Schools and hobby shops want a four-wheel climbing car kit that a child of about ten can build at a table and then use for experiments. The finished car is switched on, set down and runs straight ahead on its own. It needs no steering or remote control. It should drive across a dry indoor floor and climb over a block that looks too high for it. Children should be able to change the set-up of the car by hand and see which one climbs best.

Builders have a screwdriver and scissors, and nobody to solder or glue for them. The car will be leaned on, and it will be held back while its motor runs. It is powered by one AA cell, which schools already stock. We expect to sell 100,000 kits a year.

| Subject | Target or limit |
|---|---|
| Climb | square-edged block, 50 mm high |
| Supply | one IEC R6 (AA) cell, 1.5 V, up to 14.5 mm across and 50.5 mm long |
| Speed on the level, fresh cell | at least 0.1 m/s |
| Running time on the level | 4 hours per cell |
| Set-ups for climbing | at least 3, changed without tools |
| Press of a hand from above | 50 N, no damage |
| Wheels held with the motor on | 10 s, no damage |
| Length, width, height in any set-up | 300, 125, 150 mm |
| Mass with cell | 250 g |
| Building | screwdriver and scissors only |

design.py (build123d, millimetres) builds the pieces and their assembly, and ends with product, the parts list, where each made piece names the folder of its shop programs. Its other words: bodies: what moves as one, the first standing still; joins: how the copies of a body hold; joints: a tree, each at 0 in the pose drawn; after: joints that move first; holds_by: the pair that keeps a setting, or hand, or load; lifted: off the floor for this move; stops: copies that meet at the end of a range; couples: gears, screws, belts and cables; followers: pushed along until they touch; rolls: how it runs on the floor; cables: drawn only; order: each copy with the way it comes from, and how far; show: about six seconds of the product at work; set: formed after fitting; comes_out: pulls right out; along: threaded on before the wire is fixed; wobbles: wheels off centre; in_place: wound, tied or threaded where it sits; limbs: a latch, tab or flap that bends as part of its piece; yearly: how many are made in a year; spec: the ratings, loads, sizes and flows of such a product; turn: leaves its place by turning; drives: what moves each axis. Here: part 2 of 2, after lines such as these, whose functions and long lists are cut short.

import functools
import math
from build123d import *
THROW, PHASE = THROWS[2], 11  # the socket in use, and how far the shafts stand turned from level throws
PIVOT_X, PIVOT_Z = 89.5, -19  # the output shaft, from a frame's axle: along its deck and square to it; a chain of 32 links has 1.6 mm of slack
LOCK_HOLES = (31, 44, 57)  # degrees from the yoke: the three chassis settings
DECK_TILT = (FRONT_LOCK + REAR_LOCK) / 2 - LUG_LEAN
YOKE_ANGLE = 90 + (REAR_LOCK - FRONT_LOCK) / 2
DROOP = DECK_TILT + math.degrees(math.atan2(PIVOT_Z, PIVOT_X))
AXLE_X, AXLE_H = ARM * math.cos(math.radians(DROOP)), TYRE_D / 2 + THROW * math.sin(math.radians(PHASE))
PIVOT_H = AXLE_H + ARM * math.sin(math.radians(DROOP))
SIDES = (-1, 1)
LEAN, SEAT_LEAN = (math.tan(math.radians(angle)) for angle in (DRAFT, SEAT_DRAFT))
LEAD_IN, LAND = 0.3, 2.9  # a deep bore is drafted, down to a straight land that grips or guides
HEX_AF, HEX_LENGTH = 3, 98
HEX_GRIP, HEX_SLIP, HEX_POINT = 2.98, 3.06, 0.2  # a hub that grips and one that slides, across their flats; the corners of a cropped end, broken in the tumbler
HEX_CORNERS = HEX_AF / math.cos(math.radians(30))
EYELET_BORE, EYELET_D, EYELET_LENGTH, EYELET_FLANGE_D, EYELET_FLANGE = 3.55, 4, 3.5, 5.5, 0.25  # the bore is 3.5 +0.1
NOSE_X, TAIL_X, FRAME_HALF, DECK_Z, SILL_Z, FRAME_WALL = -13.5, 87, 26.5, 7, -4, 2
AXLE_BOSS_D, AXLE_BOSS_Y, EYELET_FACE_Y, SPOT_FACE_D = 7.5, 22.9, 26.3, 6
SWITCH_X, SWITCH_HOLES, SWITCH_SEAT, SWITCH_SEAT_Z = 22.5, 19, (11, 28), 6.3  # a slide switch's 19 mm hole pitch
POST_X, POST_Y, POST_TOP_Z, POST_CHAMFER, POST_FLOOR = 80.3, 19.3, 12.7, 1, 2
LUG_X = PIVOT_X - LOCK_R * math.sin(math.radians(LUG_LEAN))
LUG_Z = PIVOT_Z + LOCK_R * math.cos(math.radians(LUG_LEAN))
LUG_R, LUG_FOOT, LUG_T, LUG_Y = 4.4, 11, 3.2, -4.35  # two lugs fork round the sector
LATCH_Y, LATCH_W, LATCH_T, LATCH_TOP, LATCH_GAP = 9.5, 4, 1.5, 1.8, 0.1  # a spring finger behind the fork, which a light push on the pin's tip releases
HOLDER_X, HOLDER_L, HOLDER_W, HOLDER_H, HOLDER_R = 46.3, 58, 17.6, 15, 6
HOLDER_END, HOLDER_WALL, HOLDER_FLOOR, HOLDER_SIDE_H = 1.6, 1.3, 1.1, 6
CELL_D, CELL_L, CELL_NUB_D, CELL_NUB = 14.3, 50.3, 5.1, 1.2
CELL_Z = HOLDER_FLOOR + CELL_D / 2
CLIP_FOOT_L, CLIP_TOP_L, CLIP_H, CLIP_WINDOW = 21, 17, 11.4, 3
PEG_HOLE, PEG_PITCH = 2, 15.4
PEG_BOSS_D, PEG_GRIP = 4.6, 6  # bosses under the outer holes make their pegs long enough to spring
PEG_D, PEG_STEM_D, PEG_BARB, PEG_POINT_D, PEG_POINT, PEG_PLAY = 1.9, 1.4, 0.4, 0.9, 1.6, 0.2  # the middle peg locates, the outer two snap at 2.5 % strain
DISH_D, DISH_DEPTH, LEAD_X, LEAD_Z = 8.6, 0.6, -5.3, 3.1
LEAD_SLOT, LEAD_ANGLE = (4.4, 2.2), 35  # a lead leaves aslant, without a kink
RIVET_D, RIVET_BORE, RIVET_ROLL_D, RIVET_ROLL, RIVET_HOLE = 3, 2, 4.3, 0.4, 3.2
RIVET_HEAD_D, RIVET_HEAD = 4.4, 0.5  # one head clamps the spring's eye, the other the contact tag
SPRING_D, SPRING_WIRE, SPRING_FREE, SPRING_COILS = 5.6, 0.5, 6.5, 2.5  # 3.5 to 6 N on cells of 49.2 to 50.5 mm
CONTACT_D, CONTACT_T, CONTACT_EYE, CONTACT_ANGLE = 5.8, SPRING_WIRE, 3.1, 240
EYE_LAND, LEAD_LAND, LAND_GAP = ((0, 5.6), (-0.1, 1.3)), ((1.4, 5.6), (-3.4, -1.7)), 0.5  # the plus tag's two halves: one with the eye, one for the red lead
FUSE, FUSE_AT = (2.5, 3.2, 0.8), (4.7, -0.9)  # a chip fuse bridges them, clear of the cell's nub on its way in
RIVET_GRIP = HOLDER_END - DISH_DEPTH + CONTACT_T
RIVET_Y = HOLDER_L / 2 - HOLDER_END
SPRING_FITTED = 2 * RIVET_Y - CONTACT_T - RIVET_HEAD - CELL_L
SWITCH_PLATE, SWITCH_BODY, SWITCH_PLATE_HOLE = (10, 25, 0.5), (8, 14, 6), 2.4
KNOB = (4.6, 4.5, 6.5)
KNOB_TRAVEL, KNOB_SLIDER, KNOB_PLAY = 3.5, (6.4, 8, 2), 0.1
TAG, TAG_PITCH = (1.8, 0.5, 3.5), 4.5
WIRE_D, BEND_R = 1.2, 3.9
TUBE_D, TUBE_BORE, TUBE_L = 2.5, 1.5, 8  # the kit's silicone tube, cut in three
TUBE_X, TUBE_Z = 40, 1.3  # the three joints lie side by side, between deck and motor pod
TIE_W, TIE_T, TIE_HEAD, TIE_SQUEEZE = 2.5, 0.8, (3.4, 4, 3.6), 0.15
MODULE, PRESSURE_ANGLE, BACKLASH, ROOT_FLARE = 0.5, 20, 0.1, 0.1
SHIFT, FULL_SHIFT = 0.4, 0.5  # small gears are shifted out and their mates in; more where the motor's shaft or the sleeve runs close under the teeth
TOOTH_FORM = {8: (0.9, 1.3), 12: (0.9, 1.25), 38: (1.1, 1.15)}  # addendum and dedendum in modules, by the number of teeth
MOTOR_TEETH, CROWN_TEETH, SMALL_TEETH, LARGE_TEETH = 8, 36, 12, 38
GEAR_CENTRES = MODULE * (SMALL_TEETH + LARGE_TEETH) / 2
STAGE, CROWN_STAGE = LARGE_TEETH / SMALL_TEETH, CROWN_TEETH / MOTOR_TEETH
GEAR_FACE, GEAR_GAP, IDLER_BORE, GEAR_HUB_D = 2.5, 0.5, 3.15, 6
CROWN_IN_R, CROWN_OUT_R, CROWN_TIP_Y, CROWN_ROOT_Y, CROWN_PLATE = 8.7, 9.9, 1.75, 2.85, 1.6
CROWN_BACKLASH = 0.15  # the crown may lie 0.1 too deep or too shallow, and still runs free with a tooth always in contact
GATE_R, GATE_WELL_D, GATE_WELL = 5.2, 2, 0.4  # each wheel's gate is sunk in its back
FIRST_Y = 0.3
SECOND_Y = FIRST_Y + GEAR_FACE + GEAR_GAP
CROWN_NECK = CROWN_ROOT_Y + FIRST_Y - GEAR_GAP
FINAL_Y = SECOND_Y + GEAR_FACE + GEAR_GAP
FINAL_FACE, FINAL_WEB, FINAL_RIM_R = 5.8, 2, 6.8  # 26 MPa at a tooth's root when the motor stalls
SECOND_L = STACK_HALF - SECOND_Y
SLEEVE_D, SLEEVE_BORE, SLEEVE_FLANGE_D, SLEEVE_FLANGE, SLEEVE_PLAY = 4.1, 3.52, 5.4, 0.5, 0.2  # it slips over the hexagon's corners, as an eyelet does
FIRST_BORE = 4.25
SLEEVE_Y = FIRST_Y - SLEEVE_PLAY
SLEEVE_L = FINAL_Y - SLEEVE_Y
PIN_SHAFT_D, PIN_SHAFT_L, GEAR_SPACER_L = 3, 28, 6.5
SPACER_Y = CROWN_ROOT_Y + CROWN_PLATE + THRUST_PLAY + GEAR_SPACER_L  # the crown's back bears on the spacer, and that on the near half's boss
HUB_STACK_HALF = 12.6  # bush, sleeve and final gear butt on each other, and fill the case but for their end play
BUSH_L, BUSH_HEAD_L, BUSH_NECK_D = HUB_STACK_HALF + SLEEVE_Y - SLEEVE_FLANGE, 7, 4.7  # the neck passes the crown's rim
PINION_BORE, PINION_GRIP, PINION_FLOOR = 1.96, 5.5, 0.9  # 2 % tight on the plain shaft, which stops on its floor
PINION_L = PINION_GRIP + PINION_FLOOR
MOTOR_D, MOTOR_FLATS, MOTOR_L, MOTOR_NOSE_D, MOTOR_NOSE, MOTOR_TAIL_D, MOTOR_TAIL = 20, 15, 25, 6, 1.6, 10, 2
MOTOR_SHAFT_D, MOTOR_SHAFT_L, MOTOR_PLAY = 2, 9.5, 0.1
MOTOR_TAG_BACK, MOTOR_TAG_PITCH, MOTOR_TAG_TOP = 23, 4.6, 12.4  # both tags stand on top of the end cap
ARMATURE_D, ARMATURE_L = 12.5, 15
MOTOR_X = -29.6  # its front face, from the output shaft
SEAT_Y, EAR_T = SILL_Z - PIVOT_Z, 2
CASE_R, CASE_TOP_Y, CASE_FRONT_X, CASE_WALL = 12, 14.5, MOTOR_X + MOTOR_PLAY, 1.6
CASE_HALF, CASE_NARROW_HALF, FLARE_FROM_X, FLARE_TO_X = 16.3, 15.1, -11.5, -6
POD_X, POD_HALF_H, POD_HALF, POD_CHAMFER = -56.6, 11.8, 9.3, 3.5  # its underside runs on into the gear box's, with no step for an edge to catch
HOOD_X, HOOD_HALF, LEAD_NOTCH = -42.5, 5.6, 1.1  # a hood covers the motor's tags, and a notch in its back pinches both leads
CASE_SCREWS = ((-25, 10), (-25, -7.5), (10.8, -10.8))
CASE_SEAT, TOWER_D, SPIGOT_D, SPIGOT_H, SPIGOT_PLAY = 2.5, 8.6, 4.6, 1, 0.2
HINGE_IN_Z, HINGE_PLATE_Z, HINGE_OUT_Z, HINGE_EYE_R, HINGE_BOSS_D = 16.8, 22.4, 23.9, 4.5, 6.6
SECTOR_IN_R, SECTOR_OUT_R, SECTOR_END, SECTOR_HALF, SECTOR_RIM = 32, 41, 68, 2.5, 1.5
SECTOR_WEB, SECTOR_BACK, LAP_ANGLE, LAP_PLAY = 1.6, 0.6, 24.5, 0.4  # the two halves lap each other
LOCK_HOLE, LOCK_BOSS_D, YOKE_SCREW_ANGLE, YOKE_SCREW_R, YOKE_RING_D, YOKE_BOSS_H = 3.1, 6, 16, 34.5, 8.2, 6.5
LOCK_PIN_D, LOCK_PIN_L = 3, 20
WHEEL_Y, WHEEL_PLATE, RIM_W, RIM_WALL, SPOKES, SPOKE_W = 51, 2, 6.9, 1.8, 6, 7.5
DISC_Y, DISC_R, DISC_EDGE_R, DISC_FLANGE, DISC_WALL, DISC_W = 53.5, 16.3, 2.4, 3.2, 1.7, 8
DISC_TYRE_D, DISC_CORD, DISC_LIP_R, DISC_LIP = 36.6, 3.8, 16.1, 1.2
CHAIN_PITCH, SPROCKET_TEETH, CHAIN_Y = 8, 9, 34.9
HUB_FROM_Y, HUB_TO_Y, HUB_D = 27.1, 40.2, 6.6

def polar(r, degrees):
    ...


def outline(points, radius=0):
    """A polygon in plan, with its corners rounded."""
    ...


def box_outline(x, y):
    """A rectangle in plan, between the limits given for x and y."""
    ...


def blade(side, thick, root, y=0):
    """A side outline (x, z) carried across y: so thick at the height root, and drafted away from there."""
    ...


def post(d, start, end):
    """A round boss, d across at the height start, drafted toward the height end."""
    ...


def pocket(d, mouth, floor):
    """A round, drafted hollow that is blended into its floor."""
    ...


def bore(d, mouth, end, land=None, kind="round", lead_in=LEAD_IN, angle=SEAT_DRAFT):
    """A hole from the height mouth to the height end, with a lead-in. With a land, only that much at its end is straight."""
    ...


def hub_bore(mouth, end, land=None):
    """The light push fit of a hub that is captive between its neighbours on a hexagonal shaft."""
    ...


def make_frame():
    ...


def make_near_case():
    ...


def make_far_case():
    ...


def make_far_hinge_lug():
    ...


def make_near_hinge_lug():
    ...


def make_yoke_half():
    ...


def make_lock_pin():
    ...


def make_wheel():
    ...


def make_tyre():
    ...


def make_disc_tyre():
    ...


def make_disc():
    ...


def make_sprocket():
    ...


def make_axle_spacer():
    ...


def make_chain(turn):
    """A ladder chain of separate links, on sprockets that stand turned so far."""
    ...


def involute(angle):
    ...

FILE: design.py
def half_tooth(teeth, shift, r):
    """Half the angle that a tooth takes at the radius r."""
    alpha = math.radians(PRESSURE_ANGLE)
    base = MODULE * teeth / 2 * math.cos(alpha)
    thick = MODULE * (math.pi / 2 + 2 * shift * math.tan(alpha)) - BACKLASH / 2
    return thick / (MODULE * teeth) + involute(alpha) - involute(math.acos(min(base / r, 1)))


@functools.cache
def gear_outline(teeth, shift):
    pitch_r, (addendum, dedendum) = MODULE * teeth / 2, TOOTH_FORM[teeth]
    root, base, tip = pitch_r + MODULE * (shift - dedendum), pitch_r * math.cos(math.radians(PRESSURE_ANGLE)), pitch_r + MODULE * (shift + addendum)
    flare = 0 if teeth == MOTOR_TEETH else ROOT_FLARE / root
    flank = [(root - 0.01, half_tooth(teeth, shift, base) + flare), *((r, half_tooth(teeth, shift, r)) for r in (base, (base + tip) / 2, tip))]
    rise, fall = ([polar(r, side * math.degrees(angle)) for r, angle in flank] for side in SIDES)
    with BuildSketch() as tooth:
        with BuildLine():
            Polyline(rise[1], rise[0], fall[0], fall[1])
            ThreePointArc(*rise[1:])
            ThreePointArc(*fall[1:])
            Line(rise[-1], fall[-1])
        make_face()
    with BuildSketch() as gear:
        Circle(root)
        with PolarLocations(0, teeth):
            add(tooth.sketch)
    return gear.sketch


def teeth_from(teeth, start, end, shift=SHIFT):
    with BuildPart() as gear:
        with BuildSketch(Plane.XY.offset(start)):
            add(gear_outline(teeth, -shift if teeth == LARGE_TEETH else shift))
        extrude(amount=end - start, dir=(0, 0, 1))
    return gear.part


def gate_well(back):
    return Pos(GATE_R, 0, 0) * post(GATE_WELL_D, back, back + GATE_WELL)


def make_pinion():
    """A cap with its closed end on z = 0."""
    with BuildPart() as pinion:
        add(teeth_from(MOTOR_TEETH, 0, PINION_L, FULL_SHIFT))
        add(bore(PINION_BORE, PINION_L, PINION_FLOOR, lead_in=LEAD_IN / 2), mode=Mode.SUBTRACT)
    return pinion.part


def crown_tooth():
    """At each radius the tooth is the rack that rolls on the motor's pinion."""
    base = MODULE * MOTOR_TEETH / 2 * math.cos(math.radians(PRESSURE_ANGLE))
    with BuildPart() as tooth:
        for r in (CROWN_IN_R, CROWN_OUT_R - 0.1):
            rolling = r / CROWN_STAGE
            middle = math.pi * r / CROWN_TEETH - rolling * half_tooth(MOTOR_TEETH, FULL_SHIFT, rolling) - CROWN_BACKLASH / 2
            root, tip = (middle + (y - rolling) * math.tan(math.acos(base / rolling)) for y in (CROWN_ROOT_Y, CROWN_TIP_Y))
            with BuildSketch(Plane.YZ.offset(r)):
                add(outline([(-root, 0), (root, 0), (tip, CROWN_ROOT_Y - CROWN_TIP_Y), (-tip, CROWN_ROOT_Y - CROWN_TIP_Y)]))
        loft(ruled=True)
    return tooth.part


def make_crown_gear():
    neck, top = CROWN_NECK, CROWN_ROOT_Y + SECOND_Y - 0.1
    with BuildPart() as gear:
        Cylinder(CROWN_OUT_R, CROWN_PLATE, align=(Align.CENTER, Align.CENTER, Align.MAX))
        with PolarLocations(0, CROWN_TEETH):
            add(crown_tooth())
        add(post(GEAR_HUB_D + 1.6, 0, neck))
        add(teeth_from(SMALL_TEETH, neck, top))
        for mouth in (-CROWN_PLATE, top):
            add(bore(IDLER_BORE, mouth, neck, LAND), mode=Mode.SUBTRACT)
        add(gate_well(-CROWN_PLATE), mode=Mode.SUBTRACT)
    return gear.part


def make_first_gear():
    top = SLEEVE_L - 2 * SLEEVE_PLAY
    with BuildPart() as gear:
        add(teeth_from(LARGE_TEETH, 0, GEAR_FACE))
        add(teeth_from(SMALL_TEETH, GEAR_FACE, top, FULL_SHIFT))
        add(bore(FIRST_BORE, 0, top), mode=Mode.SUBTRACT)
        add(gate_well(0), mode=Mode.SUBTRACT)
    return gear.part


def make_second_gear():
    with BuildPart() as gear:
        add(teeth_from(LARGE_TEETH, 0, GEAR_FACE, FULL_SHIFT))
        add(teeth_from(SMALL_TEETH, GEAR_FACE, SECOND_L))
        for mouth in (0, SECOND_L):
            add(bore(IDLER_BORE, mouth, SECOND_L / 2, LAND), mode=Mode.SUBTRACT)
        add(gate_well(0), mode=Mode.SUBTRACT)
    return gear.part


def make_final_gear():
    top = HUB_STACK_HALF - FINAL_Y
    with BuildPart() as gear:
        add(teeth_from(LARGE_TEETH, 0, FINAL_FACE))
        add(pocket(2 * FINAL_RIM_R, FINAL_FACE, FINAL_WEB), mode=Mode.SUBTRACT)
        add(post(GEAR_HUB_D + 0.6, FINAL_WEB, top))
        add(hub_bore(0, top), mode=Mode.SUBTRACT)
        add(gate_well(0), mode=Mode.SUBTRACT)
    return gear.part


def make_gear_spacer():
    with BuildPart() as spacer:
        add(post(GEAR_HUB_D - 0.4, 0, GEAR_SPACER_L))
        add(bore(IDLER_BORE, 0, GEAR_SPACER_L), mode=Mode.SUBTRACT)
    return spacer.part


def make_bush():
    with BuildPart() as bush:
        add(post(GEAR_HUB_D, 0, BUSH_HEAD_L))
        add(post(BUSH_NECK_D, BUSH_HEAD_L, BUSH_L))
        add(bore(HEX_SLIP, 0, BUSH_L, BUSH_L - BUSH_HEAD_L, "hexagon"), mode=Mode.SUBTRACT)
    return bush.part


def make_sleeve():
    with BuildPart() as sleeve:
        Cylinder(SLEEVE_D / 2, SLEEVE_L, align=(Align.CENTER, Align.CENTER, Align.MIN))
        Cylinder(SLEEVE_FLANGE_D / 2, SLEEVE_FLANGE, align=(Align.CENTER, Align.CENTER, Align.MAX))
        Hole(SLEEVE_BORE / 2)
    return sleeve.part


def make_hex_shaft():
    with BuildPart() as shaft:
        Cylinder(HEX_CORNERS / 2 + 0.1, HEX_LENGTH)
        chamfer(shaft.edges().filter_by(GeomType.CIRCLE), HEX_POINT + 0.1)
        with BuildSketch():
            RegularPolygon(HEX_AF / 2, 6, major_radius=False)
        extrude(amount=HEX_LENGTH / 2, both=True, mode=Mode.INTERSECT)
    return shaft.part


def make_round_shaft():
    with BuildPart() as shaft:
        Cylinder(PIN_SHAFT_D / 2, PIN_SHAFT_L)
        chamfer(shaft.edges().filter_by(GeomType.CIRCLE), LEAD_IN)
    return shaft.part


# ================================================================ cell holder
def holder_clip_windows():
    face = HOLDER_W / 2 - HOLDER_WALL + 0.15
    return [blade([(side * x, z) for x, z in ((face, 0), (face - 0.15, CELL_Z), (face - CLIP_WINDOW + 0.15, CELL_Z), (face - CLIP_WINDOW, 0))], CLIP_FOOT_L + 0.6, 0) for side in SIDES]


def lead_slot(side):
    with BuildPart() as slot:
        with BuildSketch(Plane.XZ.offset(side * HOLDER_L / 2)):
            with Locations((LEAD_X, LEAD_Z)):
                SlotOverall(*LEAD_SLOT, rotation=LEAD_ANGLE)
        extrude(amount=-side * (HOLDER_END + 0.5))
    return slot.part


def snap_peg():
    """A slim stem against the +x side of its hole, with a barb that catches under the boss; it bends toward -x to pass."""
    stem, barb, catch = (PEG_HOLE - PEG_STEM_D) / 2, (PEG_HOLE - PEG_D) / 2 + PEG_BARB, -PEG_GRIP - PEG_PLAY
    with BuildPart() as peg:
        with Locations((stem, 0, 0)):
            Cylinder(PEG_STEM_D / 2, -catch, align=(Align.CENTER, Align.CENTER, Align.MAX))
        for z, x, d in ((catch, barb, PEG_D), (catch - PEG_POINT, stem - 0.2, PEG_POINT_D)):
            with BuildSketch(Plane.XY.offset(z)):
                with Locations((x, 0)):
                    Circle(d / 2)
        loft()
    return peg.part


def make_holder():
    half, face = HOLDER_W / 2, HOLDER_W / 2 - HOLDER_WALL
    with BuildPart() as holder:
        with BuildSketch(Plane.XZ) as end_view:
            add(outline([(-half, 0), (half, 0), (half - HOLDER_H * LEAN, HOLDER_H), (HOLDER_H * LEAN - half, HOLDER_H)]))
            fillet(end_view.vertices().group_by(Axis.Y)[-1], HOLDER_R)
        extrude(amount=HOLDER_L / 2, both=True)
        # The trough, between end plates that are square at the cell's axis
        trough = [(-HOLDER_W, HOLDER_H + 1), (-HOLDER_W, HOLDER_SIDE_H), (-face, HOLDER_SIDE_H), (0.1 - face, HOLDER_FLOOR), (face - 0.1, HOLDER_FLOOR), (face, HOLDER_SIDE_H), (HOLDER_W, HOLDER_SIDE_H), (HOLDER_W, HOLDER_H + 1)]
        add(blade(trough, 2 * (RIVET_Y + (HOLDER_H + 1 - CELL_Z) * LEAN), HOLDER_H + 1), mode=Mode.SUBTRACT)
        # Clips that lean over the cell
        with BuildPart() as clips:
            with BuildSketch(Plane.XZ):
                add(outline([(-half + 0.1, HOLDER_SIDE_H), (half - 0.1, HOLDER_SIDE_H), (half - 0.2, CELL_Z + 0.5), (half - 1, CLIP_H), (1 - half, CLIP_H), (0.2 - half, CELL_Z + 0.5)]))
                with Locations((0, CELL_Z)):
                    Circle(face - 0.2, mode=Mode.SUBTRACT)
            extrude(amount=CLIP_FOOT_L, both=True)
            with BuildSketch(Plane.YZ):
                add(outline([(-CLIP_FOOT_L / 2, HOLDER_SIDE_H), (CLIP_FOOT_L / 2, HOLDER_SIDE_H), (CLIP_TOP_L / 2, CLIP_H), (-CLIP_TOP_L / 2, CLIP_H)]))
            extrude(amount=HOLDER_W, both=True, mode=Mode.INTERSECT)
        for window in holder_clip_windows():
            add(window, mode=Mode.SUBTRACT)
        Cylinder(PEG_D / 2, FRAME_WALL, align=(Align.CENTER, Align.CENTER, Align.MAX))
        chamfer(holder.edges().group_by(Axis.Z)[0], LEAD_IN)
        with PolarLocations(PEG_PITCH, 2, 90):
            add(snap_peg())
        # Each end: a dish for the rivet, its hole, and a slot for the lead
        for side in SIDES:
            end = Plane.XZ.offset(side * HOLDER_L / 2)
            for d, depth in ((DISH_D, DISH_DEPTH), (RIVET_HOLE, HOLDER_END + 0.5)):
                with BuildSketch(end):
                    with Locations((0, CELL_Z)):
                        Circle(d / 2)
                extrude(amount=-side * depth, mode=Mode.SUBTRACT)
            add(lead_slot(side), mode=Mode.SUBTRACT)
    return holder.part


def make_contact_rivet():
    """As set: the head is inside the holder, on z = 0."""
    with BuildPart() as rivet:
        Cylinder(RIVET_HEAD_D / 2, RIVET_HEAD, align=(Align.CENTER, Align.CENTER, Align.MIN))
        Cylinder(RIVET_D / 2, RIVET_GRIP, align=(Align.CENTER, Align.CENTER, Align.MAX))
        with Locations((0, 0, -RIVET_GRIP)):
            Cylinder(RIVET_ROLL_D / 2, RIVET_ROLL, align=(Align.CENTER, Align.CENTER, Align.MAX))
        Hole(RIVET_BORE / 2)
    return rivet.part


def contact_tag_outline():
    """Two halves that don't touch: current passes from one to the other only through the fuse."""
    with BuildSketch() as shape:
        add(box_outline(*LEAD_LAND))
        Circle(CONTACT_D / 2 + LAND_GAP, mode=Mode.SUBTRACT)
        Circle(CONTACT_D / 2)
        add(box_outline(*EYE_LAND))
    return shape.sketch


def make_contact_tag():
    """With its fuse. The red lead is soldered to the outer half before the eye goes under the plus rivet's head."""
    with BuildPart() as tag:
        extrude(contact_tag_outline(), amount=CONTACT_T, dir=(0, 0, 1))
        with Locations((*FUSE_AT, CONTACT_T)):
            Box(*FUSE, align=(Align.CENTER, Align.CENTER, Align.MIN))
        Hole(CONTACT_EYE / 2)
    return tag.part


def tube(d, hole, length):
    with BuildPart() as part:
        with BuildSketch():
            Circle(d / 2)
            Circle(hole / 2, mode=Mode.SUBTRACT)
        extrude(amount=length)
    return part.part


def make_contact_spring():
    """The room that the coil takes with a cell in the holder. Its first turn is wound in to an eye, which the rivet's head clamps."""
    with BuildPart() as spring:
        add(tube(SPRING_D, SPRING_D - 2 * SPRING_WIRE, SPRING_FITTED))
        add(tube(SPRING_D, CONTACT_EYE, SPRING_WIRE))
    return spring.part


# ================================================================ bought parts
def make_eyelet():
    with BuildPart() as eyelet:
        Cylinder(EYELET_FLANGE_D / 2, EYELET_FLANGE, align=(Align.CENTER, Align.CENTER, Align.MIN))
        Cylinder(EYELET_D / 2, EYELET_LENGTH, align=(Align.CENTER, Align.CENTER, Align.MAX))
        Cylinder(EYELET_BORE / 2, 2 * EYELET_LENGTH, mode=Mode.SUBTRACT)
    return eyelet.part


def make_screw(d, length):
    """A pan-head tapping screw with a cross recess."""
    head_r, head = 0.95 * d, 0.83 * d
    with BuildPart() as screw:
        with BuildSketch(Plane.XZ):
            add(outline([(0, -length), (0.1 * d, -length), (d / 2, 0.8 * d - length), (d / 2, 0), (head_r, 0), (head_r, 0.48 * d), (0.63 * d, head), (0, head)]))
        revolve(axis=Axis.Z)
        with BuildSketch(Plane.XY.offset(head)):
            Rectangle(d, 0.24 * d)
            Rectangle(0.24 * d, d)
        extrude(amount=-head / 2, mode=Mode.SUBTRACT)
    return screw.part


def make_cell():
    with BuildPart() as cell:
        Cylinder(CELL_D / 2, CELL_L - CELL_NUB, align=(Align.CENTER, Align.CENTER, Align.MIN))
        fillet(cell.edges().filter_by(GeomType.CIRCLE), 0.5)
        Cylinder(CELL_NUB_D / 2, CELL_L, align=(Align.CENTER, Align.CENTER, Align.MIN))
    return cell.part


def make_motor():
    with BuildPart() as motor:
        with BuildSketch():
            Circle(MOTOR_D / 2)
            Rectangle(MOTOR_D, MOTOR_FLATS, mode=Mode.INTERSECT)
        extrude(amount=-MOTOR_L)
        Cylinder(MOTOR_NOSE_D / 2, MOTOR_NOSE, align=(Align.CENTER, Align.CENTER, Align.MIN))
        with Locations((0, 0, -MOTOR_L)):
            Cylinder(MOTOR_TAIL_D / 2, MOTOR_TAIL, align=(Align.CENTER, Align.CENTER, Align.MAX))
        with Locations((-MOTOR_TAG_TOP, 0, -MOTOR_TAG_BACK)), GridLocations(0, MOTOR_TAG_PITCH, 1, 2):
            Box(TAG[2], TAG[1], TAG[0], align=(Align.MIN, Align.CENTER, Align.CENTER))
        with Locations((0, 0, -MOTOR_L / 2)):
            Cylinder(ARMATURE_D / 2 + 0.4, ARMATURE_L + 1, mode=Mode.SUBTRACT)
        with Locations((0, 0, -MOTOR_L - 1)):
            Cylinder(MOTOR_SHAFT_D / 2 + 0.025, 2 * MOTOR_L, align=(Align.CENTER, Align.CENTER, Align.MIN), mode=Mode.SUBTRACT)
    return motor.part


def make_motor_shaft():
    with BuildPart() as shaft:
        with Locations((0, 0, MOTOR_SHAFT_L)):
            Cylinder(MOTOR_SHAFT_D / 2, MOTOR_SHAFT_L + MOTOR_L + 0.9, align=(Align.CENTER, Align.CENTER, Align.MAX))
        chamfer(shaft.edges().group_by(Axis.Z)[-1], LEAD_IN)
        with Locations((0, 0, -MOTOR_L / 2)):
            Cylinder(ARMATURE_D / 2, ARMATURE_L)
    return shaft.part


def make_switch():
    with BuildPart() as switch:
        Box(*SWITCH_PLATE, align=(Align.CENTER, Align.CENTER, Align.MIN))
        Box(*SWITCH_BODY, align=(Align.CENTER, Align.CENTER, Align.MAX))
        with Locations((0, 0, -SWITCH_BODY[2])), GridLocations(0, TAG_PITCH, 1, 3):
            Box(*TAG, align=(Align.CENTER, Align.CENTER, Align.MAX))
        with GridLocations(0, SWITCH_HOLES, 1, 2):
            Cylinder(SWITCH_PLATE_HOLE / 2, 2, mode=Mode.SUBTRACT)
        Box(KNOB[0] + 2 * KNOB_PLAY, KNOB[1] + KNOB_TRAVEL, 2, mode=Mode.SUBTRACT)
        Box(KNOB_SLIDER[0] + 2 * KNOB_PLAY, KNOB_SLIDER[1] + KNOB_TRAVEL + 2 * KNOB_PLAY, KNOB_SLIDER[2] + KNOB_PLAY, align=(Align.CENTER, Align.CENTER, Align.MAX), mode=Mode.SUBTRACT)
    return switch.part


def make_switch_knob():
    with BuildPart() as knob:
        Box(*KNOB, align=(Align.CENTER, Align.CENTER, Align.MIN))
        chamfer(knob.edges().group_by(Axis.Z)[-1], 0.4)
        Box(*KNOB_SLIDER, align=(Align.CENTER, Align.CENTER, Align.MAX))
    return knob.part


def make_silicone_tube():
    return tube(TUBE_D, TUBE_BORE, TUBE_L)


def make_cable_tie():
    """Drawn tight round the three tubes, which lie along z in a row along y."""
    inside = TUBE_D - 2 * TIE_SQUEEZE
    with BuildPart() as tie:
        with BuildSketch():
            SlotCenterToCenter(2 * TUBE_D, inside + 2 * TIE_T, rotation=90)
            SlotCenterToCenter(2 * TUBE_D, inside, rotation=90, mode=Mode.SUBTRACT)
        extrude(amount=TIE_W / 2, both=True)
        with Locations((0, -TUBE_D - inside / 2 - TIE_T / 2, 0)):
            Box(*TIE_HEAD, align=(Align.CENTER, Align.MAX, Align.CENTER))
    return tie.part


# ================================================================ places
RIDGE = Pos(0, 0, PIVOT_H)
HALF_TURN = Rot(0, 0, 180)
FRONT = RIDGE * Rot(0, -DECK_TILT, 0) * Pos(-PIVOT_X, 0, -PIVOT_Z)
REAR = HALF_TURN * FRONT
IN_CASE = Pos(PIVOT_X, 0, PIVOT_Z) * Rot(90, 0, 0)
CASE = FRONT * IN_CASE
YOKE = RIDGE * Rot(90, 0, 0) * Rot(0, 0, YOKE_ANGLE)
HOLDER = FRONT * Pos(HOLDER_X, 0, DECK_Z)
SWITCH = FRONT * Pos(SWITCH_X, 0, SWITCH_SEAT_Z)
BUNDLE = FRONT * Pos(TUBE_X, 0, TUBE_Z) * Rot(0, 90, 0)
MOTOR = FRONT * Pos(PIVOT_X + MOTOR_X, 0, PIVOT_Z) * Rot(0, 90, 0)
FRONT_AXLE, REAR_AXLE, OUTPUT = (Pos(x, 0, z) * Rot(0, PHASE, 0) for x, z in ((-AXLE_X, AXLE_H), (AXLE_X, AXLE_H), (0, PIVOT_H)))
GEAR_SHAFT = Pos((FRONT * Pos(PIVOT_X - GEAR_CENTRES, 0, PIVOT_Z)).position)
FLIP = Rot(180, 0, 0)


def out(side, y, turn=0):
    """On a crosswise shaft, y from the middle on that side, with z outward."""
    return Pos(0, side * y, 0) * Rot(-90 * side, 0, 0) * Rot(0, 0, turn)


def in_holder(side, height):
    """On the cell's axis, so far in from the end plate on that side, with z toward the cell."""
    return HOLDER * Pos(0, 0, CELL_Z) * out(side, RIVET_Y - height) * FLIP


def wheel_place(axle, side, throw):
    """The wheel's middle lies throw along x from its axle."""
    return axle * Pos(throw, 0, 0) * out(side, WHEEL_Y, 180 if throw > 0 else 0)


def meshed(turn, teeth, toward, other):
    """How far a gear is turned that lies toward that angle from one with so many teeth, turned so far."""
    return toward + 180 - (180 - (toward - turn) * teeth) / other


TO_GEAR_SHAFT = 180 - DECK_TILT
SECOND_TURN = meshed(PHASE, LARGE_TEETH, TO_GEAR_SHAFT, SMALL_TEETH)
FIRST_TURN = meshed(SECOND_TURN, LARGE_TEETH, TO_GEAR_SHAFT - 180, SMALL_TEETH)
CROWN_TURN = meshed(FIRST_TURN, LARGE_TEETH, TO_GEAR_SHAFT, SMALL_TEETH)
PINION_TURN = 180 / MOTOR_TEETH - (CROWN_TURN - TO_GEAR_SHAFT) * CROWN_STAGE
WHEELS = [wheel_place(FRONT_AXLE, -1, THROW), wheel_place(FRONT_AXLE, 1, -THROW), wheel_place(REAR_AXLE, -1, -THROW), wheel_place(REAR_AXLE, 1, THROW)]
DISCS = [OUTPUT * out(side, DISC_Y, 60) for side in SIDES]
FRONT_CHAIN = Pos(-AXLE_X, 0, AXLE_H) * Pos(0, CHAIN_Y, 0) * Rot(90, 0, 0) * Rot(0, 0, DROOP)
LOCK_PIN = Pos(LUG_X, LUG_Y - LUG_T / 2, LUG_Z) * Rot(90, 0, 0)

if __name__ == "__main__":
    frame, yoke_half, lock_pin, eyelet = make_frame(), make_yoke_half(), make_lock_pin(), make_eyelet()
    wheel, tyre, disc, disc_tyre = make_wheel(), make_tyre(), make_disc(), make_disc_tyre()
    hex_shaft, sprocket, axle_spacer, rivet = make_hex_shaft(), make_sprocket(), make_axle_spacer(), make_contact_rivet()
    silicone_tube = make_silicone_tube()
    long_screw, case_screw, short_screw, switch_screw = make_screw(3, 15), make_screw(3, 12), make_screw(3, 8), make_screw(2.3, 5)
    assembly = Compound(children=[
        *[place * frame for place in (FRONT, REAR)],  # Frame
        CASE * make_near_case(),  # Near case-1
        CASE * make_far_case(),  # Far case-1
        REAR * IN_CASE * make_near_hinge_lug(),  # Near hinge lug-1
        REAR * IN_CASE * make_far_hinge_lug(),  # Far hinge lug-1
        *[place * yoke_half for place in (YOKE, YOKE * FLIP)],  # Yoke half
        *[place * LOCK_PIN * lock_pin for place in (FRONT, REAR)],  # Lock pin
        *[place * out(side, EYELET_FACE_Y) * eyelet for place in (FRONT_AXLE, REAR_AXLE) for side in SIDES],  # Eyelet
        *[RIDGE * out(side, y) * eyelet for y in (CASE_HALF, HINGE_OUT_Z) for side in SIDES],  # Eyelet
        *[place * out(1, 0) * hex_shaft for place in (FRONT_AXLE, REAR_AXLE, OUTPUT)],  # Hex shaft
        *[place * wheel for place in WHEELS],  # Wheel
        *[place * Pos(0, 0, -RIM_W / 2) * tyre for place in WHEELS],  # Tyre
        *[place * disc for place in DISCS],  # Disc
        *[place * Pos(0, 0, (DISC_LIP - DISC_W - DISC_FLANGE) / 2) * disc_tyre for place in DISCS],  # Disc tyre
        *[shaft * out(side, CHAIN_Y, turn) * sprocket for shaft, side, turn in ((FRONT_AXLE, 1, 0), (OUTPUT, 1, 60), (REAR_AXLE, -1, 180), (OUTPUT, -1, 240))],  # Sprocket
        *[axle * out(side, HUB_FROM_Y) * axle_spacer for axle, side in ((FRONT_AXLE, -1), (REAR_AXLE, 1))],  # Axle spacer
        FRONT_CHAIN * make_chain(PHASE),  # Front chain-1
        HALF_TURN * FRONT_CHAIN * make_chain(-PHASE),  # Rear chain-1
        MOTOR * make_motor(),  # Motor-1
        MOTOR * make_motor_shaft(),  # Motor shaft-1
        MOTOR * Pos(0, 0, MOTOR_SHAFT_L + PINION_FLOOR) * Rot(0, 0, PINION_TURN) * FLIP * make_pinion(),  # Pinion-1
        GEAR_SHAFT * out(1, 0) * make_round_shaft(),  # Round shaft-1
        GEAR_SHAFT * out(1, -SPACER_Y) * make_gear_spacer(),  # Gear spacer-1
        GEAR_SHAFT * out(1, -CROWN_ROOT_Y, CROWN_TURN) * make_crown_gear(),  # Crown gear-1
        RIDGE * out(1, FIRST_Y, FIRST_TURN) * make_first_gear(),  # First compound gear-1
        GEAR_SHAFT * out(1, SECOND_Y, SECOND_TURN) * make_second_gear(),  # Second compound gear-1
        OUTPUT * out(1, FINAL_Y) * make_final_gear(),  # Final gear-1
        OUTPUT * out(1, SLEEVE_Y) * make_sleeve(),  # Sleeve-1
        OUTPUT * out(1, -HUB_STACK_HALF) * make_bush(),  # Bush-1
        HOLDER * make_holder(),  # Cell holder-1
        *[in_holder(side, CONTACT_T) * rivet for side in SIDES],  # Contact rivet
        in_holder(-1, 0) * HALF_TURN * make_contact_tag(),  # Contact tag-1
        in_holder(1, 0) * make_contact_spring(),  # Contact spring-1
        in_holder(1, SPRING_FITTED) * make_cell(),  # Cell-1
        SWITCH * make_switch(),  # Switch-1
        SWITCH * Pos(0, KNOB_TRAVEL / 2, -KNOB_PLAY / 2) * make_switch_knob(),  # Switch knob-1
        *[BUNDLE * Pos(0, k * TUBE_D, -TUBE_L / 2) * silicone_tube for k in (-1, 0, 1)],  # Silicone tube
        BUNDLE * make_cable_tie(),  # Cable tie-1
        *[FRONT * Pos(POST_X, side * POST_Y, SILL_Z - EAR_T) * FLIP * long_screw for side in SIDES],  # Mounting screw
        *[CASE * Pos(x, y, -CASE_SEAT) * FLIP * case_screw for x, y in CASE_SCREWS],  # Case screw
        *[REAR * Pos(POST_X, side * POST_Y, SILL_Z - EAR_T) * FLIP * short_screw for side in SIDES],  # Short screw
        *[place * Pos(*polar(YOKE_SCREW_R, YOKE_SCREW_ANGLE), SECTOR_WEB) * short_screw for place in (YOKE, YOKE * FLIP)],  # Short screw
        *[SWITCH * Pos(0, side * SWITCH_HOLES / 2, SWITCH_PLATE[2]) * switch_screw for side in SIDES],  # Switch screw
    ])

MOTOR_NAME = "brushed DC motor, size 130, 1.5 V 1.9 A stalled, 7400 rpm, with leads"
SWITCH_NAME = "slide switch, 19 mm hole pitch, 12 V 2 A, with two leads"
WHITE, BLACK, GEAR = "#f1f1ef plastic", "#17171a plastic", "#f4f0e2 plastic"


def at(place, *point):
    return [round(v, 4) for v in (place * Pos(*point)).position]


def way(place, *direction):
    return [round(b - a, 6) for a, b in zip(place.position, (place * Pos(*direction)).position)]


def copies(piece, *numbers):
    return [f"{piece}-{n}" for n in numbers]


def put(what, direction, travel):
    return {"put": what if isinstance(what, list) else [what], "from": direction, "travel": travel}


def hinge(name, on, place, axis=(0, 1, 0)):
    return {"name": name, "type": "hinge", "on": on, "moves": name, "at": at(place, 0, 0, 0), "axis": list(axis)}

def lead(finish, *corners):
    """A lead through these points of the front frame: straight between them, and bent round each."""
    points = [Vector(*corner) for corner in corners]
    runs = [(b - a).normalized() for a, b in zip(points, points[1:])]
    through = [(points[0], runs[0])]
    for corner, before, after in zip(points[1:], runs, runs[1:]):
        reach = BEND_R * math.tan(math.radians(before.get_angle(after)) / 2)
        through += [(corner - before * reach, before), (corner + after * reach, after)]
    through.append((points[-1], runs[-1]))
    apart = [b for a, b in zip(through, through[1:]) if (b[0] - a[0]).length > 0.2]
    return {"d": WIRE_D, "finish": finish, "through": [["front frame", at(FRONT, *point), way(FRONT, *heading)] for point, heading in [through[0], *apart]]}


def from_holder(side):
    """A lead's way from the contact tag's lug or the spring's eye, out through the end plate, and forward and up, clear of the chain."""
    inside, outside = side * (RIVET_Y - CONTACT_T - WIRE_D / 2), side * (HOLDER_L / 2 + WIRE_D / 2 + 0.1)
    start = (CONTACT_D + WIRE_D) / 2
    (sx, sz), (dx, dz) = polar(start, CONTACT_ANGLE), polar(LEAD_SLOT[0] / 2 - 0.2, LEAD_ANGLE)
    x, z = HOLDER_X + LEAD_X, DECK_Z + LEAD_Z
    return [(HOLDER_X + sx, inside, DECK_Z + CELL_Z + sz), (x + dx, inside, z + dz), (x - dx / 2, outside, z - dz / 2), (x - 5.5, outside, z)]


def to_motor(side, y):
    """A lead's way back through the tube at y, down, and forward through the hood's notch to a tag."""
    low, turn_x, tag_x = PIVOT_Z + POD_HALF_H + WIRE_D / 2, PIVOT_X + HOOD_X + BEND_R + 1, PIVOT_X + MOTOR_X - MOTOR_TAG_BACK
    notch_y, tag_y = side * WIRE_D / 2, side * (MOTOR_TAG_PITCH - TAG[1] - WIRE_D) / 2
    return [(TUBE_X - TUBE_L, y, TUBE_Z), (turn_x, y, TUBE_Z), (turn_x, notch_y, low), (PIVOT_X + HOOD_X - 2 * CASE_WALL, notch_y, low), (tag_x, tag_y, low - WIRE_D / 2)]


def to_switch(y):
    """The end of a lead that is soldered across the switch's tag at y."""
    return [(SWITCH_X + 5, y, TAG_Z), (SWITCH_X + TAG[0] / 2, y, TAG_Z)]


TAG_Z = SWITCH_SEAT_Z - SWITCH_BODY[2] - TAG[2] + WIRE_D / 2
NEAR, FAR = [0, -1, 0], [0, 1, 0]
FRONT_UP, FRONT_DOWN, REAR_UP, REAR_DOWN = (way(place, 0, 0, z) for place in (FRONT, REAR) for z in (1, -1))
LOCK_SPAN, PIN_OUT, LATCH_OPEN = LOCK_HOLES[-1] - LOCK_HOLES[0], 22, 2.5


def latch(name, frame_copy, place):
    """The finger that a lock pin bends aside."""
    x, root, half = LUG_X - LOCK_PIN_D / 2 - LATCH_GAP - LATCH_T / 2, DECK_Z + 0.2, LATCH_W / 2 + 0.3
    box = [[x - LATCH_T, LATCH_Y - half, root], [x + LATCH_T, LATCH_Y + half, LUG_Z + 2 * LATCH_TOP]]
    return {"name": name, "of": frame_copy, "box": box, "at": at(place, x, LATCH_Y, root), "axis": way(place, *NEAR), "range": [0, LATCH_OPEN]}


def moulded(folder, material, finish):
    return {"folder": folder, "material": material, "finish": finish}


product = {
    "name": "Four-wheel climbing car kit",
    "yearly": 100000,
    "pieces": {
        "Frame": moulded("frame", "ABS", WHITE),
        "Near case": moulded("near_case", "ABS", BLACK),
        "Far case": moulded("far_case", "ABS", BLACK),
        "Near hinge lug": moulded("near_hinge_lug", "ABS", WHITE),
        "Far hinge lug": moulded("far_hinge_lug", "ABS", WHITE),
        "Yoke half": moulded("yoke_half", "ABS", WHITE),
        "Wheel": moulded("wheel", "ABS", WHITE),
        "Tyre": moulded("tyre", "rubber NR", "black rubber"),
        "Disc": moulded("disc", "ABS", BLACK),
        "Disc tyre": moulded("disc_tyre", "rubber NR", "black rubber"),
        "Sprocket": moulded("sprocket", "ABS", WHITE),
        "Axle spacer": moulded("axle_spacer", "ABS", WHITE),
        "Pinion": moulded("pinion", "acetal (POM)", GEAR),
        "Crown gear": moulded("crown_gear", "acetal (POM)", GEAR),
        "First compound gear": moulded("first_gear", "acetal (POM)", GEAR),
        "Second compound gear": moulded("second_gear", "acetal (POM)", GEAR),
        "Final gear": moulded("final_gear", "acetal (POM)", GEAR),
        "Gear spacer": moulded("gear_spacer", "acetal (POM)", GEAR),
        "Bush": moulded("bush", "acetal (POM)", GEAR),
        "Cell holder": moulded("cell_holder", "PP", BLACK),
        "Hex shaft": {"folder": "hex_shaft", "material": "steel C45", "finish": "nickel"},
        "Round shaft": {"folder": "round_shaft", "material": "cold-heading steel C10C", "finish": "nickel"},
        "Lock pin": {"folder": "lock_pin", "material": "cold-heading steel C10C", "finish": "nickel"},
        "Sleeve": {"folder": "sleeve", "material": "brass C260", "finish": "brass"},
        "Contact rivet": {"folder": "contact_rivet", "material": "brass C260", "finish": "brass", "set": True},
        "Contact tag": {"bought": "brass contact tag with self-resetting chip fuse, size 1210, holds 1.75 A, trips at 3.5 A, 0.1 ohm at most", "material": "brass", "finish": "brass", "grams": 0.15},
        "Contact spring": {"folder": "contact_spring", "material": "spring steel", "finish": "nickel"},
        **{name: {"bought": "plastic ladder chain, 8 mm pitch, 32 clip-together links", "material": "acetal (POM)", "finish": BLACK, "grams": 5.3} for name in ("Front chain", "Rear chain")},
        "Eyelet": {"bought": "flanged brass eyelet 3.5 x 3.5 x 5.5", "material": "brass", "finish": "brass", "grams": 0.1},
        "Motor": {"bought": MOTOR_NAME, "material": "steel", "finish": "zinc steel", "grams": 11},
        "Motor shaft": {"bought": MOTOR_NAME, "material": "steel", "finish": "steel", "grams": 6},
        "Switch": {"bought": SWITCH_NAME, "material": "steel", "finish": "nickel", "grams": 2.2},
        "Switch knob": {"bought": SWITCH_NAME, "material": "PA6", "finish": BLACK, "grams": 0.3},
        "Cell": {"bought": "CELL AA", "finish": "#d29a26 paint", "grams": 23},
        "Silicone tube": {"bought": "silicone sleeving 1.5 x 2.5, cut to 8", "material": "silicone", "finish": "clear", "grams": 0.04},
        "Cable tie": {"bought": "nylon cable tie 2.5 mm, trimmed", "material": "PA6", "finish": "white plastic", "grams": 0.08},
        "Mounting screw": {"bought": "TAPPING 3x15"},
        "Case screw": {"bought": "TAPPING 3x12"},
        "Short screw": {"bought": "TAPPING 3x8"},
        "Switch screw": {"bought": "TAPPING 2.3x5"},
    },
    "bodies": {
        "front frame": ["Frame-1"],
        "yoke": [*copies("Yoke half", 1, 2), *copies("Short screw", 3, 4)],
        "rear frame": ["Frame-2", "Near hinge lug-1", "Far hinge lug-1", *copies("Eyelet", 3, 4, 7, 8), *copies("Short screw", 1, 2), "Rear chain-1"],
        "front pin": ["Lock pin-1"],
        "rear pin": ["Lock pin-2"],
        "output": ["Hex shaft-3", "Final gear-1", "Sleeve-1", "Bush-1", *copies("Sprocket", 2, 4), *copies("Disc", 1, 2), *copies("Disc tyre", 1, 2)],
        "front axle": ["Hex shaft-1", "Sprocket-1", "Axle spacer-1", *copies("Wheel", 1, 2), *copies("Tyre", 1, 2)],
        "rear axle": ["Hex shaft-2", "Sprocket-3", "Axle spacer-2", *copies("Wheel", 3, 4), *copies("Tyre", 3, 4)],
        "second gear": ["Second compound gear-1"],
        "first gear": ["First compound gear-1"],
        "crown gear": ["Crown gear-1"],
        "rotor": ["Motor shaft-1", "Pinion-1"],
        "switch": ["Switch knob-1"],
    },
    "joins": [
        # Eyelets, sprockets, axle spacers and the final gear are only a light push fit: their neighbours keep them, and the hexagon drives
        *([f"Eyelet-{n}", seat, "press"] for n, seat in enumerate(("Frame-1", "Frame-1", "Frame-2", "Frame-2", "Near case-1", "Far case-1", "Near hinge lug-1", "Far hinge lug-1"), 1)),
        *([hub, "Hex shaft-1", "press"] for hub in ("Wheel-1", "Wheel-2", "Sprocket-1", "Axle spacer-1")),
        *([hub, "Hex shaft-2", "press"] for hub in ("Wheel-3", "Wheel-4", "Sprocket-3", "Axle spacer-2")),
        *([hub, "Hex shaft-3", "press"] for hub in ("Final gear-1", "Sprocket-2", "Sprocket-4", "Disc-1", "Disc-2")),
        *([f"Tyre-{n}", f"Wheel-{n}", "press"] for n in (1, 2, 3, 4)),
        *([f"Disc tyre-{n}", f"Disc-{n}", "press"] for n in (1, 2)),
        *([rivet_copy, "Cell holder-1", "stake"] for rivet_copy in copies("Contact rivet", 1, 2)),
        ["Pinion-1", "Motor shaft-1", "press"],
        ["Cell holder-1", "Frame-1", "snap"],
        ["Contact rivet-1", "Contact tag-1", "stake"],
        ["Contact rivet-2", "Contact spring-1", "stake"],
        ["Cell-1", "Cell holder-1", "snap"],
        *([hub, "Round shaft-1", "press"] for hub in ("Near case-1", "Far case-1")),
        *(["Cable tie-1", tube_copy, "tie"] for tube_copy in copies("Silicone tube", 1, 2, 3)),
    ],
    "joints": [
        hinge("output", "front frame", RIDGE),
        hinge("front axle", "front frame", FRONT_AXLE),
        # These two hinges lock only at the three holes, and with a pin drawn the hand may turn them a little past the last
        {**hinge("yoke", "front frame", RIDGE), "range": [-LOCK_SPAN, 0], "after": {"front pin": PIN_OUT}, "lifted": True, "holds_by": ["Lock pin-1", "Yoke half-1"]},
        {**hinge("rear frame", "yoke", RIDGE), "range": [0, LOCK_SPAN], "after": {"rear pin": PIN_OUT}, "lifted": True, "holds_by": ["Lock pin-2", "Yoke half-2"]},
        hinge("rear axle", "rear frame", REAR_AXLE),
        hinge("second gear", "front frame", GEAR_SHAFT),
        hinge("first gear", "front frame", RIDGE),
        hinge("crown gear", "front frame", GEAR_SHAFT),
        hinge("rotor", "front frame", MOTOR, way(MOTOR, 0, 0, 1)),
        {"name": "front pin", "type": "slide", "on": "front frame", "moves": "front pin", "at": at(FRONT * LOCK_PIN, 0, 0, 0), "axis": NEAR, "range": [0, PIN_OUT], "comes_out": True, "holds_by": ["Lock pin-1", "Frame-1"]},
        {"name": "rear pin", "type": "slide", "on": "rear frame", "moves": "rear pin", "at": at(REAR * LOCK_PIN, 0, 0, 0), "axis": FAR, "range": [0, PIN_OUT], "comes_out": True, "holds_by": ["Lock pin-2", "Frame-2"]},
        {"name": "switch", "type": "slide", "on": "front frame", "moves": "switch", "at": at(SWITCH, 0, 0, 0), "axis": NEAR, "range": [0, KNOB_TRAVEL], "holds_by": ["Switch knob-1", "Switch-1"]},
    ],
    "limbs": [latch("front latch", "Frame-1", FRONT), latch("rear latch", "Frame-2", REAR)],
    "followers": [{"joint": f"{end} latch", "between": [f"Frame-{n}", f"Lock pin-{n}"], "toward": -1} for n, end in ((1, "front"), (2, "rear"))],
    "stops": [{"joint": "switch", "at": end, "between": ["Switch knob-1", "Switch-1"]} for end in (0, KNOB_TRAVEL)],
    "couples": [
        {"follows": "second gear", "drive": "output", "ratio": -STAGE, "between": ["Second compound gear-1", "Final gear-1"]},
        {"follows": "first gear", "drive": "second gear", "ratio": -STAGE, "between": ["First compound gear-1", "Second compound gear-1"]},
        {"follows": "crown gear", "drive": "first gear", "ratio": -STAGE, "between": ["Crown gear-1", "First compound gear-1"]},
        {"follows": "rotor", "drive": "crown gear", "ratio": -CROWN_STAGE, "between": ["Pinion-1", "Crown gear-1"]},
        {"follows": "front axle", "drive": "output", "between": ["Sprocket-1", "Sprocket-2"], "belt": "Front chain-1"},
        {"follows": "rear axle", "drive": "output", "between": ["Sprocket-3", "Sprocket-4"], "belt": "Rear chain-1"},
    ],
    # With 1.5 V at its tags the motor (0.79 ohm, 0.2 A free) gives 3 mN m stalled and 7400 rpm free; the gears give 142.9 to 1 at 55 %.
    # Spring, leads and switch add 0.09 ohm, the fuse up to 0.1. A fresh cell (0.15 ohm) then drives 1.33 A and 0.156 N m at stall, a half-used one (1.25 V, 0.25 ohm) 0.113; a 50 mm step asks 0.1.
    "drives": [{"joint": "output", "by": ["Motor-1", "Motor shaft-1"], "rated": 0.06, "peak": 0.156, "speed": 300}],
    "rolls": {"along": [-1, 0, 0], "wheels": [["front axle", "Tyre-1"], ["front axle", "Tyre-2"], ["rear axle", "Tyre-3"], ["rear axle", "Tyre-4"]], "driven_by": "front axle", "wobbles": True},
    # One rail: the AA cell, 1.5 V; 0.35 A on the level, 0.65 A at the rated torque and 1.5 A stalled, on leads of 0.2 mm2 (2 A).
    # Plus rivet, tag with its fuse, red lead, motor; motor, black lead, switch; switch, black lead, minus spring and rivet.
    # Holder, switch and motor come with their leads soldered on. The builder twists them together in three joints, each in a silicone tube, and ties the three.
    # The switch is driver and stop at once. There is no plug, brake, encoder, sensor or board, and no lead crosses the hinge.
    "cables": [
        lead("red plastic", *from_holder(-1), (24, -22, 9.5), (22.5, -17, 2), (30, -11.5, TUBE_Z), *to_motor(-1, -TUBE_D)),
        lead("black plastic", *to_switch(-TAG_PITCH)[::-1], *to_motor(1, 0)),
        lead("black plastic", *from_holder(1), (26, 22, 10), (24, 17, TUBE_Z), (36, 10.5, TUBE_Z), (50, 10.5, TUBE_Z), (50, TUBE_D, TUBE_Z), (TUBE_X - TUBE_L, TUBE_D, TUBE_Z), *to_switch(0)),
    ],
    "order": [
        {"put": ["Near case-1"]},
        put("Eyelet-5", NEAR, 5),
        put("Round shaft-1", FAR, 30),
        put("Gear spacer-1", FAR, 30),
        {"group": "output shaft", "steps": [{"put": ["Hex shaft-3"]}, put("Bush-1", NEAR, 45)]},
        put("@output shaft", FAR, 70),
        put("Crown gear-1", FAR, 60),
        put("Sleeve-1", FAR, 55),
        {"group": "motor", "steps": [{"put": ["Motor-1", "Motor shaft-1"]}, put("Pinion-1", way(MOTOR, 0, 0, 1), 10)]},
        put("@motor", FAR, 25),
        put("First compound gear-1", FAR, 55),
        put("Second compound gear-1", FAR, 50),
        put("Final gear-1", FAR, 45),
        {"group": "far case", "steps": [{"put": ["Far case-1"]}, put("Eyelet-6", FAR, 5)]},
        put("@far case", FAR, 55),
        put(copies("Case screw", 1, 2, 3), FAR, 30),
        {"group": "near hinge", "steps": [{"put": ["Near hinge lug-1"]}, put("Eyelet-7", NEAR, 5)]},
        put("@near hinge", NEAR, 40),
        {"group": "far hinge", "steps": [{"put": ["Far hinge lug-1"]}, put("Eyelet-8", FAR, 5)]},
        put("@far hinge", FAR, 40),
        {"group": "rear frame", "steps": [{"put": ["Frame-2"]}, put("Eyelet-3", NEAR, 5), put("Eyelet-4", FAR, 5)]},
        put("@rear frame", REAR_UP, 30),
        put(copies("Short screw", 1, 2), REAR_DOWN, 12),
        {**put("Yoke half-2", FAR, 55), "turn": {"at": at(RIDGE, 0, 0, 0), "axis": FAR, "angle": -55}},
        {**put("Yoke half-1", NEAR, 55), "turn": {"at": at(RIDGE, 0, 0, 0), "axis": FAR, "angle": -15}},
        put("Short screw-3", NEAR, 12),
        put("Short screw-4", FAR, 12),
        {"group": "holder", "steps": [{"put": ["Cell holder-1"]}, put("Contact tag-1", FAR, 5), put("Contact rivet-1", FAR, 5), put("Contact spring-1", NEAR, 5), put("Contact rivet-2", NEAR, 8)]},
        {"group": "front frame", "steps": [
            {"put": ["Frame-1"]},
            put("Eyelet-1", NEAR, 5),
            put("Eyelet-2", FAR, 5),
            put(["Switch-1", "Switch knob-1"], FRONT_UP, 15),
            put(copies("Switch screw", 1, 2), FRONT_UP, 10),
            put("@holder", FRONT_UP, 10),
        ]},
        put("@front frame", way(FRONT, -1, 0, 0), 70),
        put(copies("Mounting screw", 1, 2), FRONT_DOWN, 20),
        *({"put": [tube_copy], "in_place": "threaded"} for tube_copy in copies("Silicone tube", 1, 2, 3)),
        {"put": ["Cable tie-1"], "in_place": "tied"},
        put("Lock pin-1", NEAR, PIN_OUT),
        put("Lock pin-2", FAR, PIN_OUT),
        put(copies("Hex shaft", 1, 2), NEAR, 80),
        put(["Sprocket-1", "Sprocket-2", "Axle spacer-2"], FAR, 25),
        put(["Sprocket-3", "Sprocket-4", "Axle spacer-1"], NEAR, 25),
        {"put": ["Front chain-1", "Rear chain-1"], "in_place": "wound"},  # laid round the sprockets and clipped shut
        *({"group": f"disc {n}", "steps": [{"put": [f"Disc-{n}"]}, put(f"Disc tyre-{n}", inward, 15)]} for n, inward in ((1, FAR), (2, NEAR))),
        put("@disc 1", NEAR, 12),
        put("@disc 2", FAR, 12),
        *({"group": f"wheel {n}", "steps": [{"put": [f"Wheel-{n}"]}, put(f"Tyre-{n}", NEAR if n % 2 else FAR, 15)]} for n in (1, 2, 3, 4)),
        *(put(f"@wheel {n}", NEAR if n % 2 else FAR, 12) for n in (1, 2, 3, 4)),
        put("Cell-1", FRONT_UP, 20),
    ],
    "show": [
        {"move": {"front pin": PIN_OUT, "rear pin": PIN_OUT}, "seconds": 0.5},
        {"move": {"yoke": -LOCK_SPAN}, "seconds": 0.8},
        {"move": {"yoke": -LOCK_SPAN / 2, "rear frame": LOCK_SPAN / 2}, "seconds": 0.8},
        {"move": {"front pin": 0, "rear pin": 0}, "seconds": 0.5},
        {"move": {"switch": KNOB_TRAVEL}, "seconds": 0.3},
        {"move": {"output": -720}, "seconds": 3, "steady": True},
        {"move": {"switch": 0}, "seconds": 0.3},
    ],
    "spec": {
        "grams": 225,
        "size": [None, 113, 99],  # the length changes with the chassis setting and the wheels' sockets
        "loads": [{"on": "Yoke half-1", "newtons": 50, "way": [0, 0, -1], "at": [0, 0, round(PIVOT_H + SECTOR_OUT_R, 1)]}, {"joint": "output", "newton_metres": 0.2}],
        "volts": 1.5,
        "watts": 0.5,
        "run_hours": 4,
        "work": [{"drive": "output", "by": "motor", "out": f"{end} axle", "travel": 360, "newtons": 80, "rated": 156} for end in ("front", "rear")],
    },
}
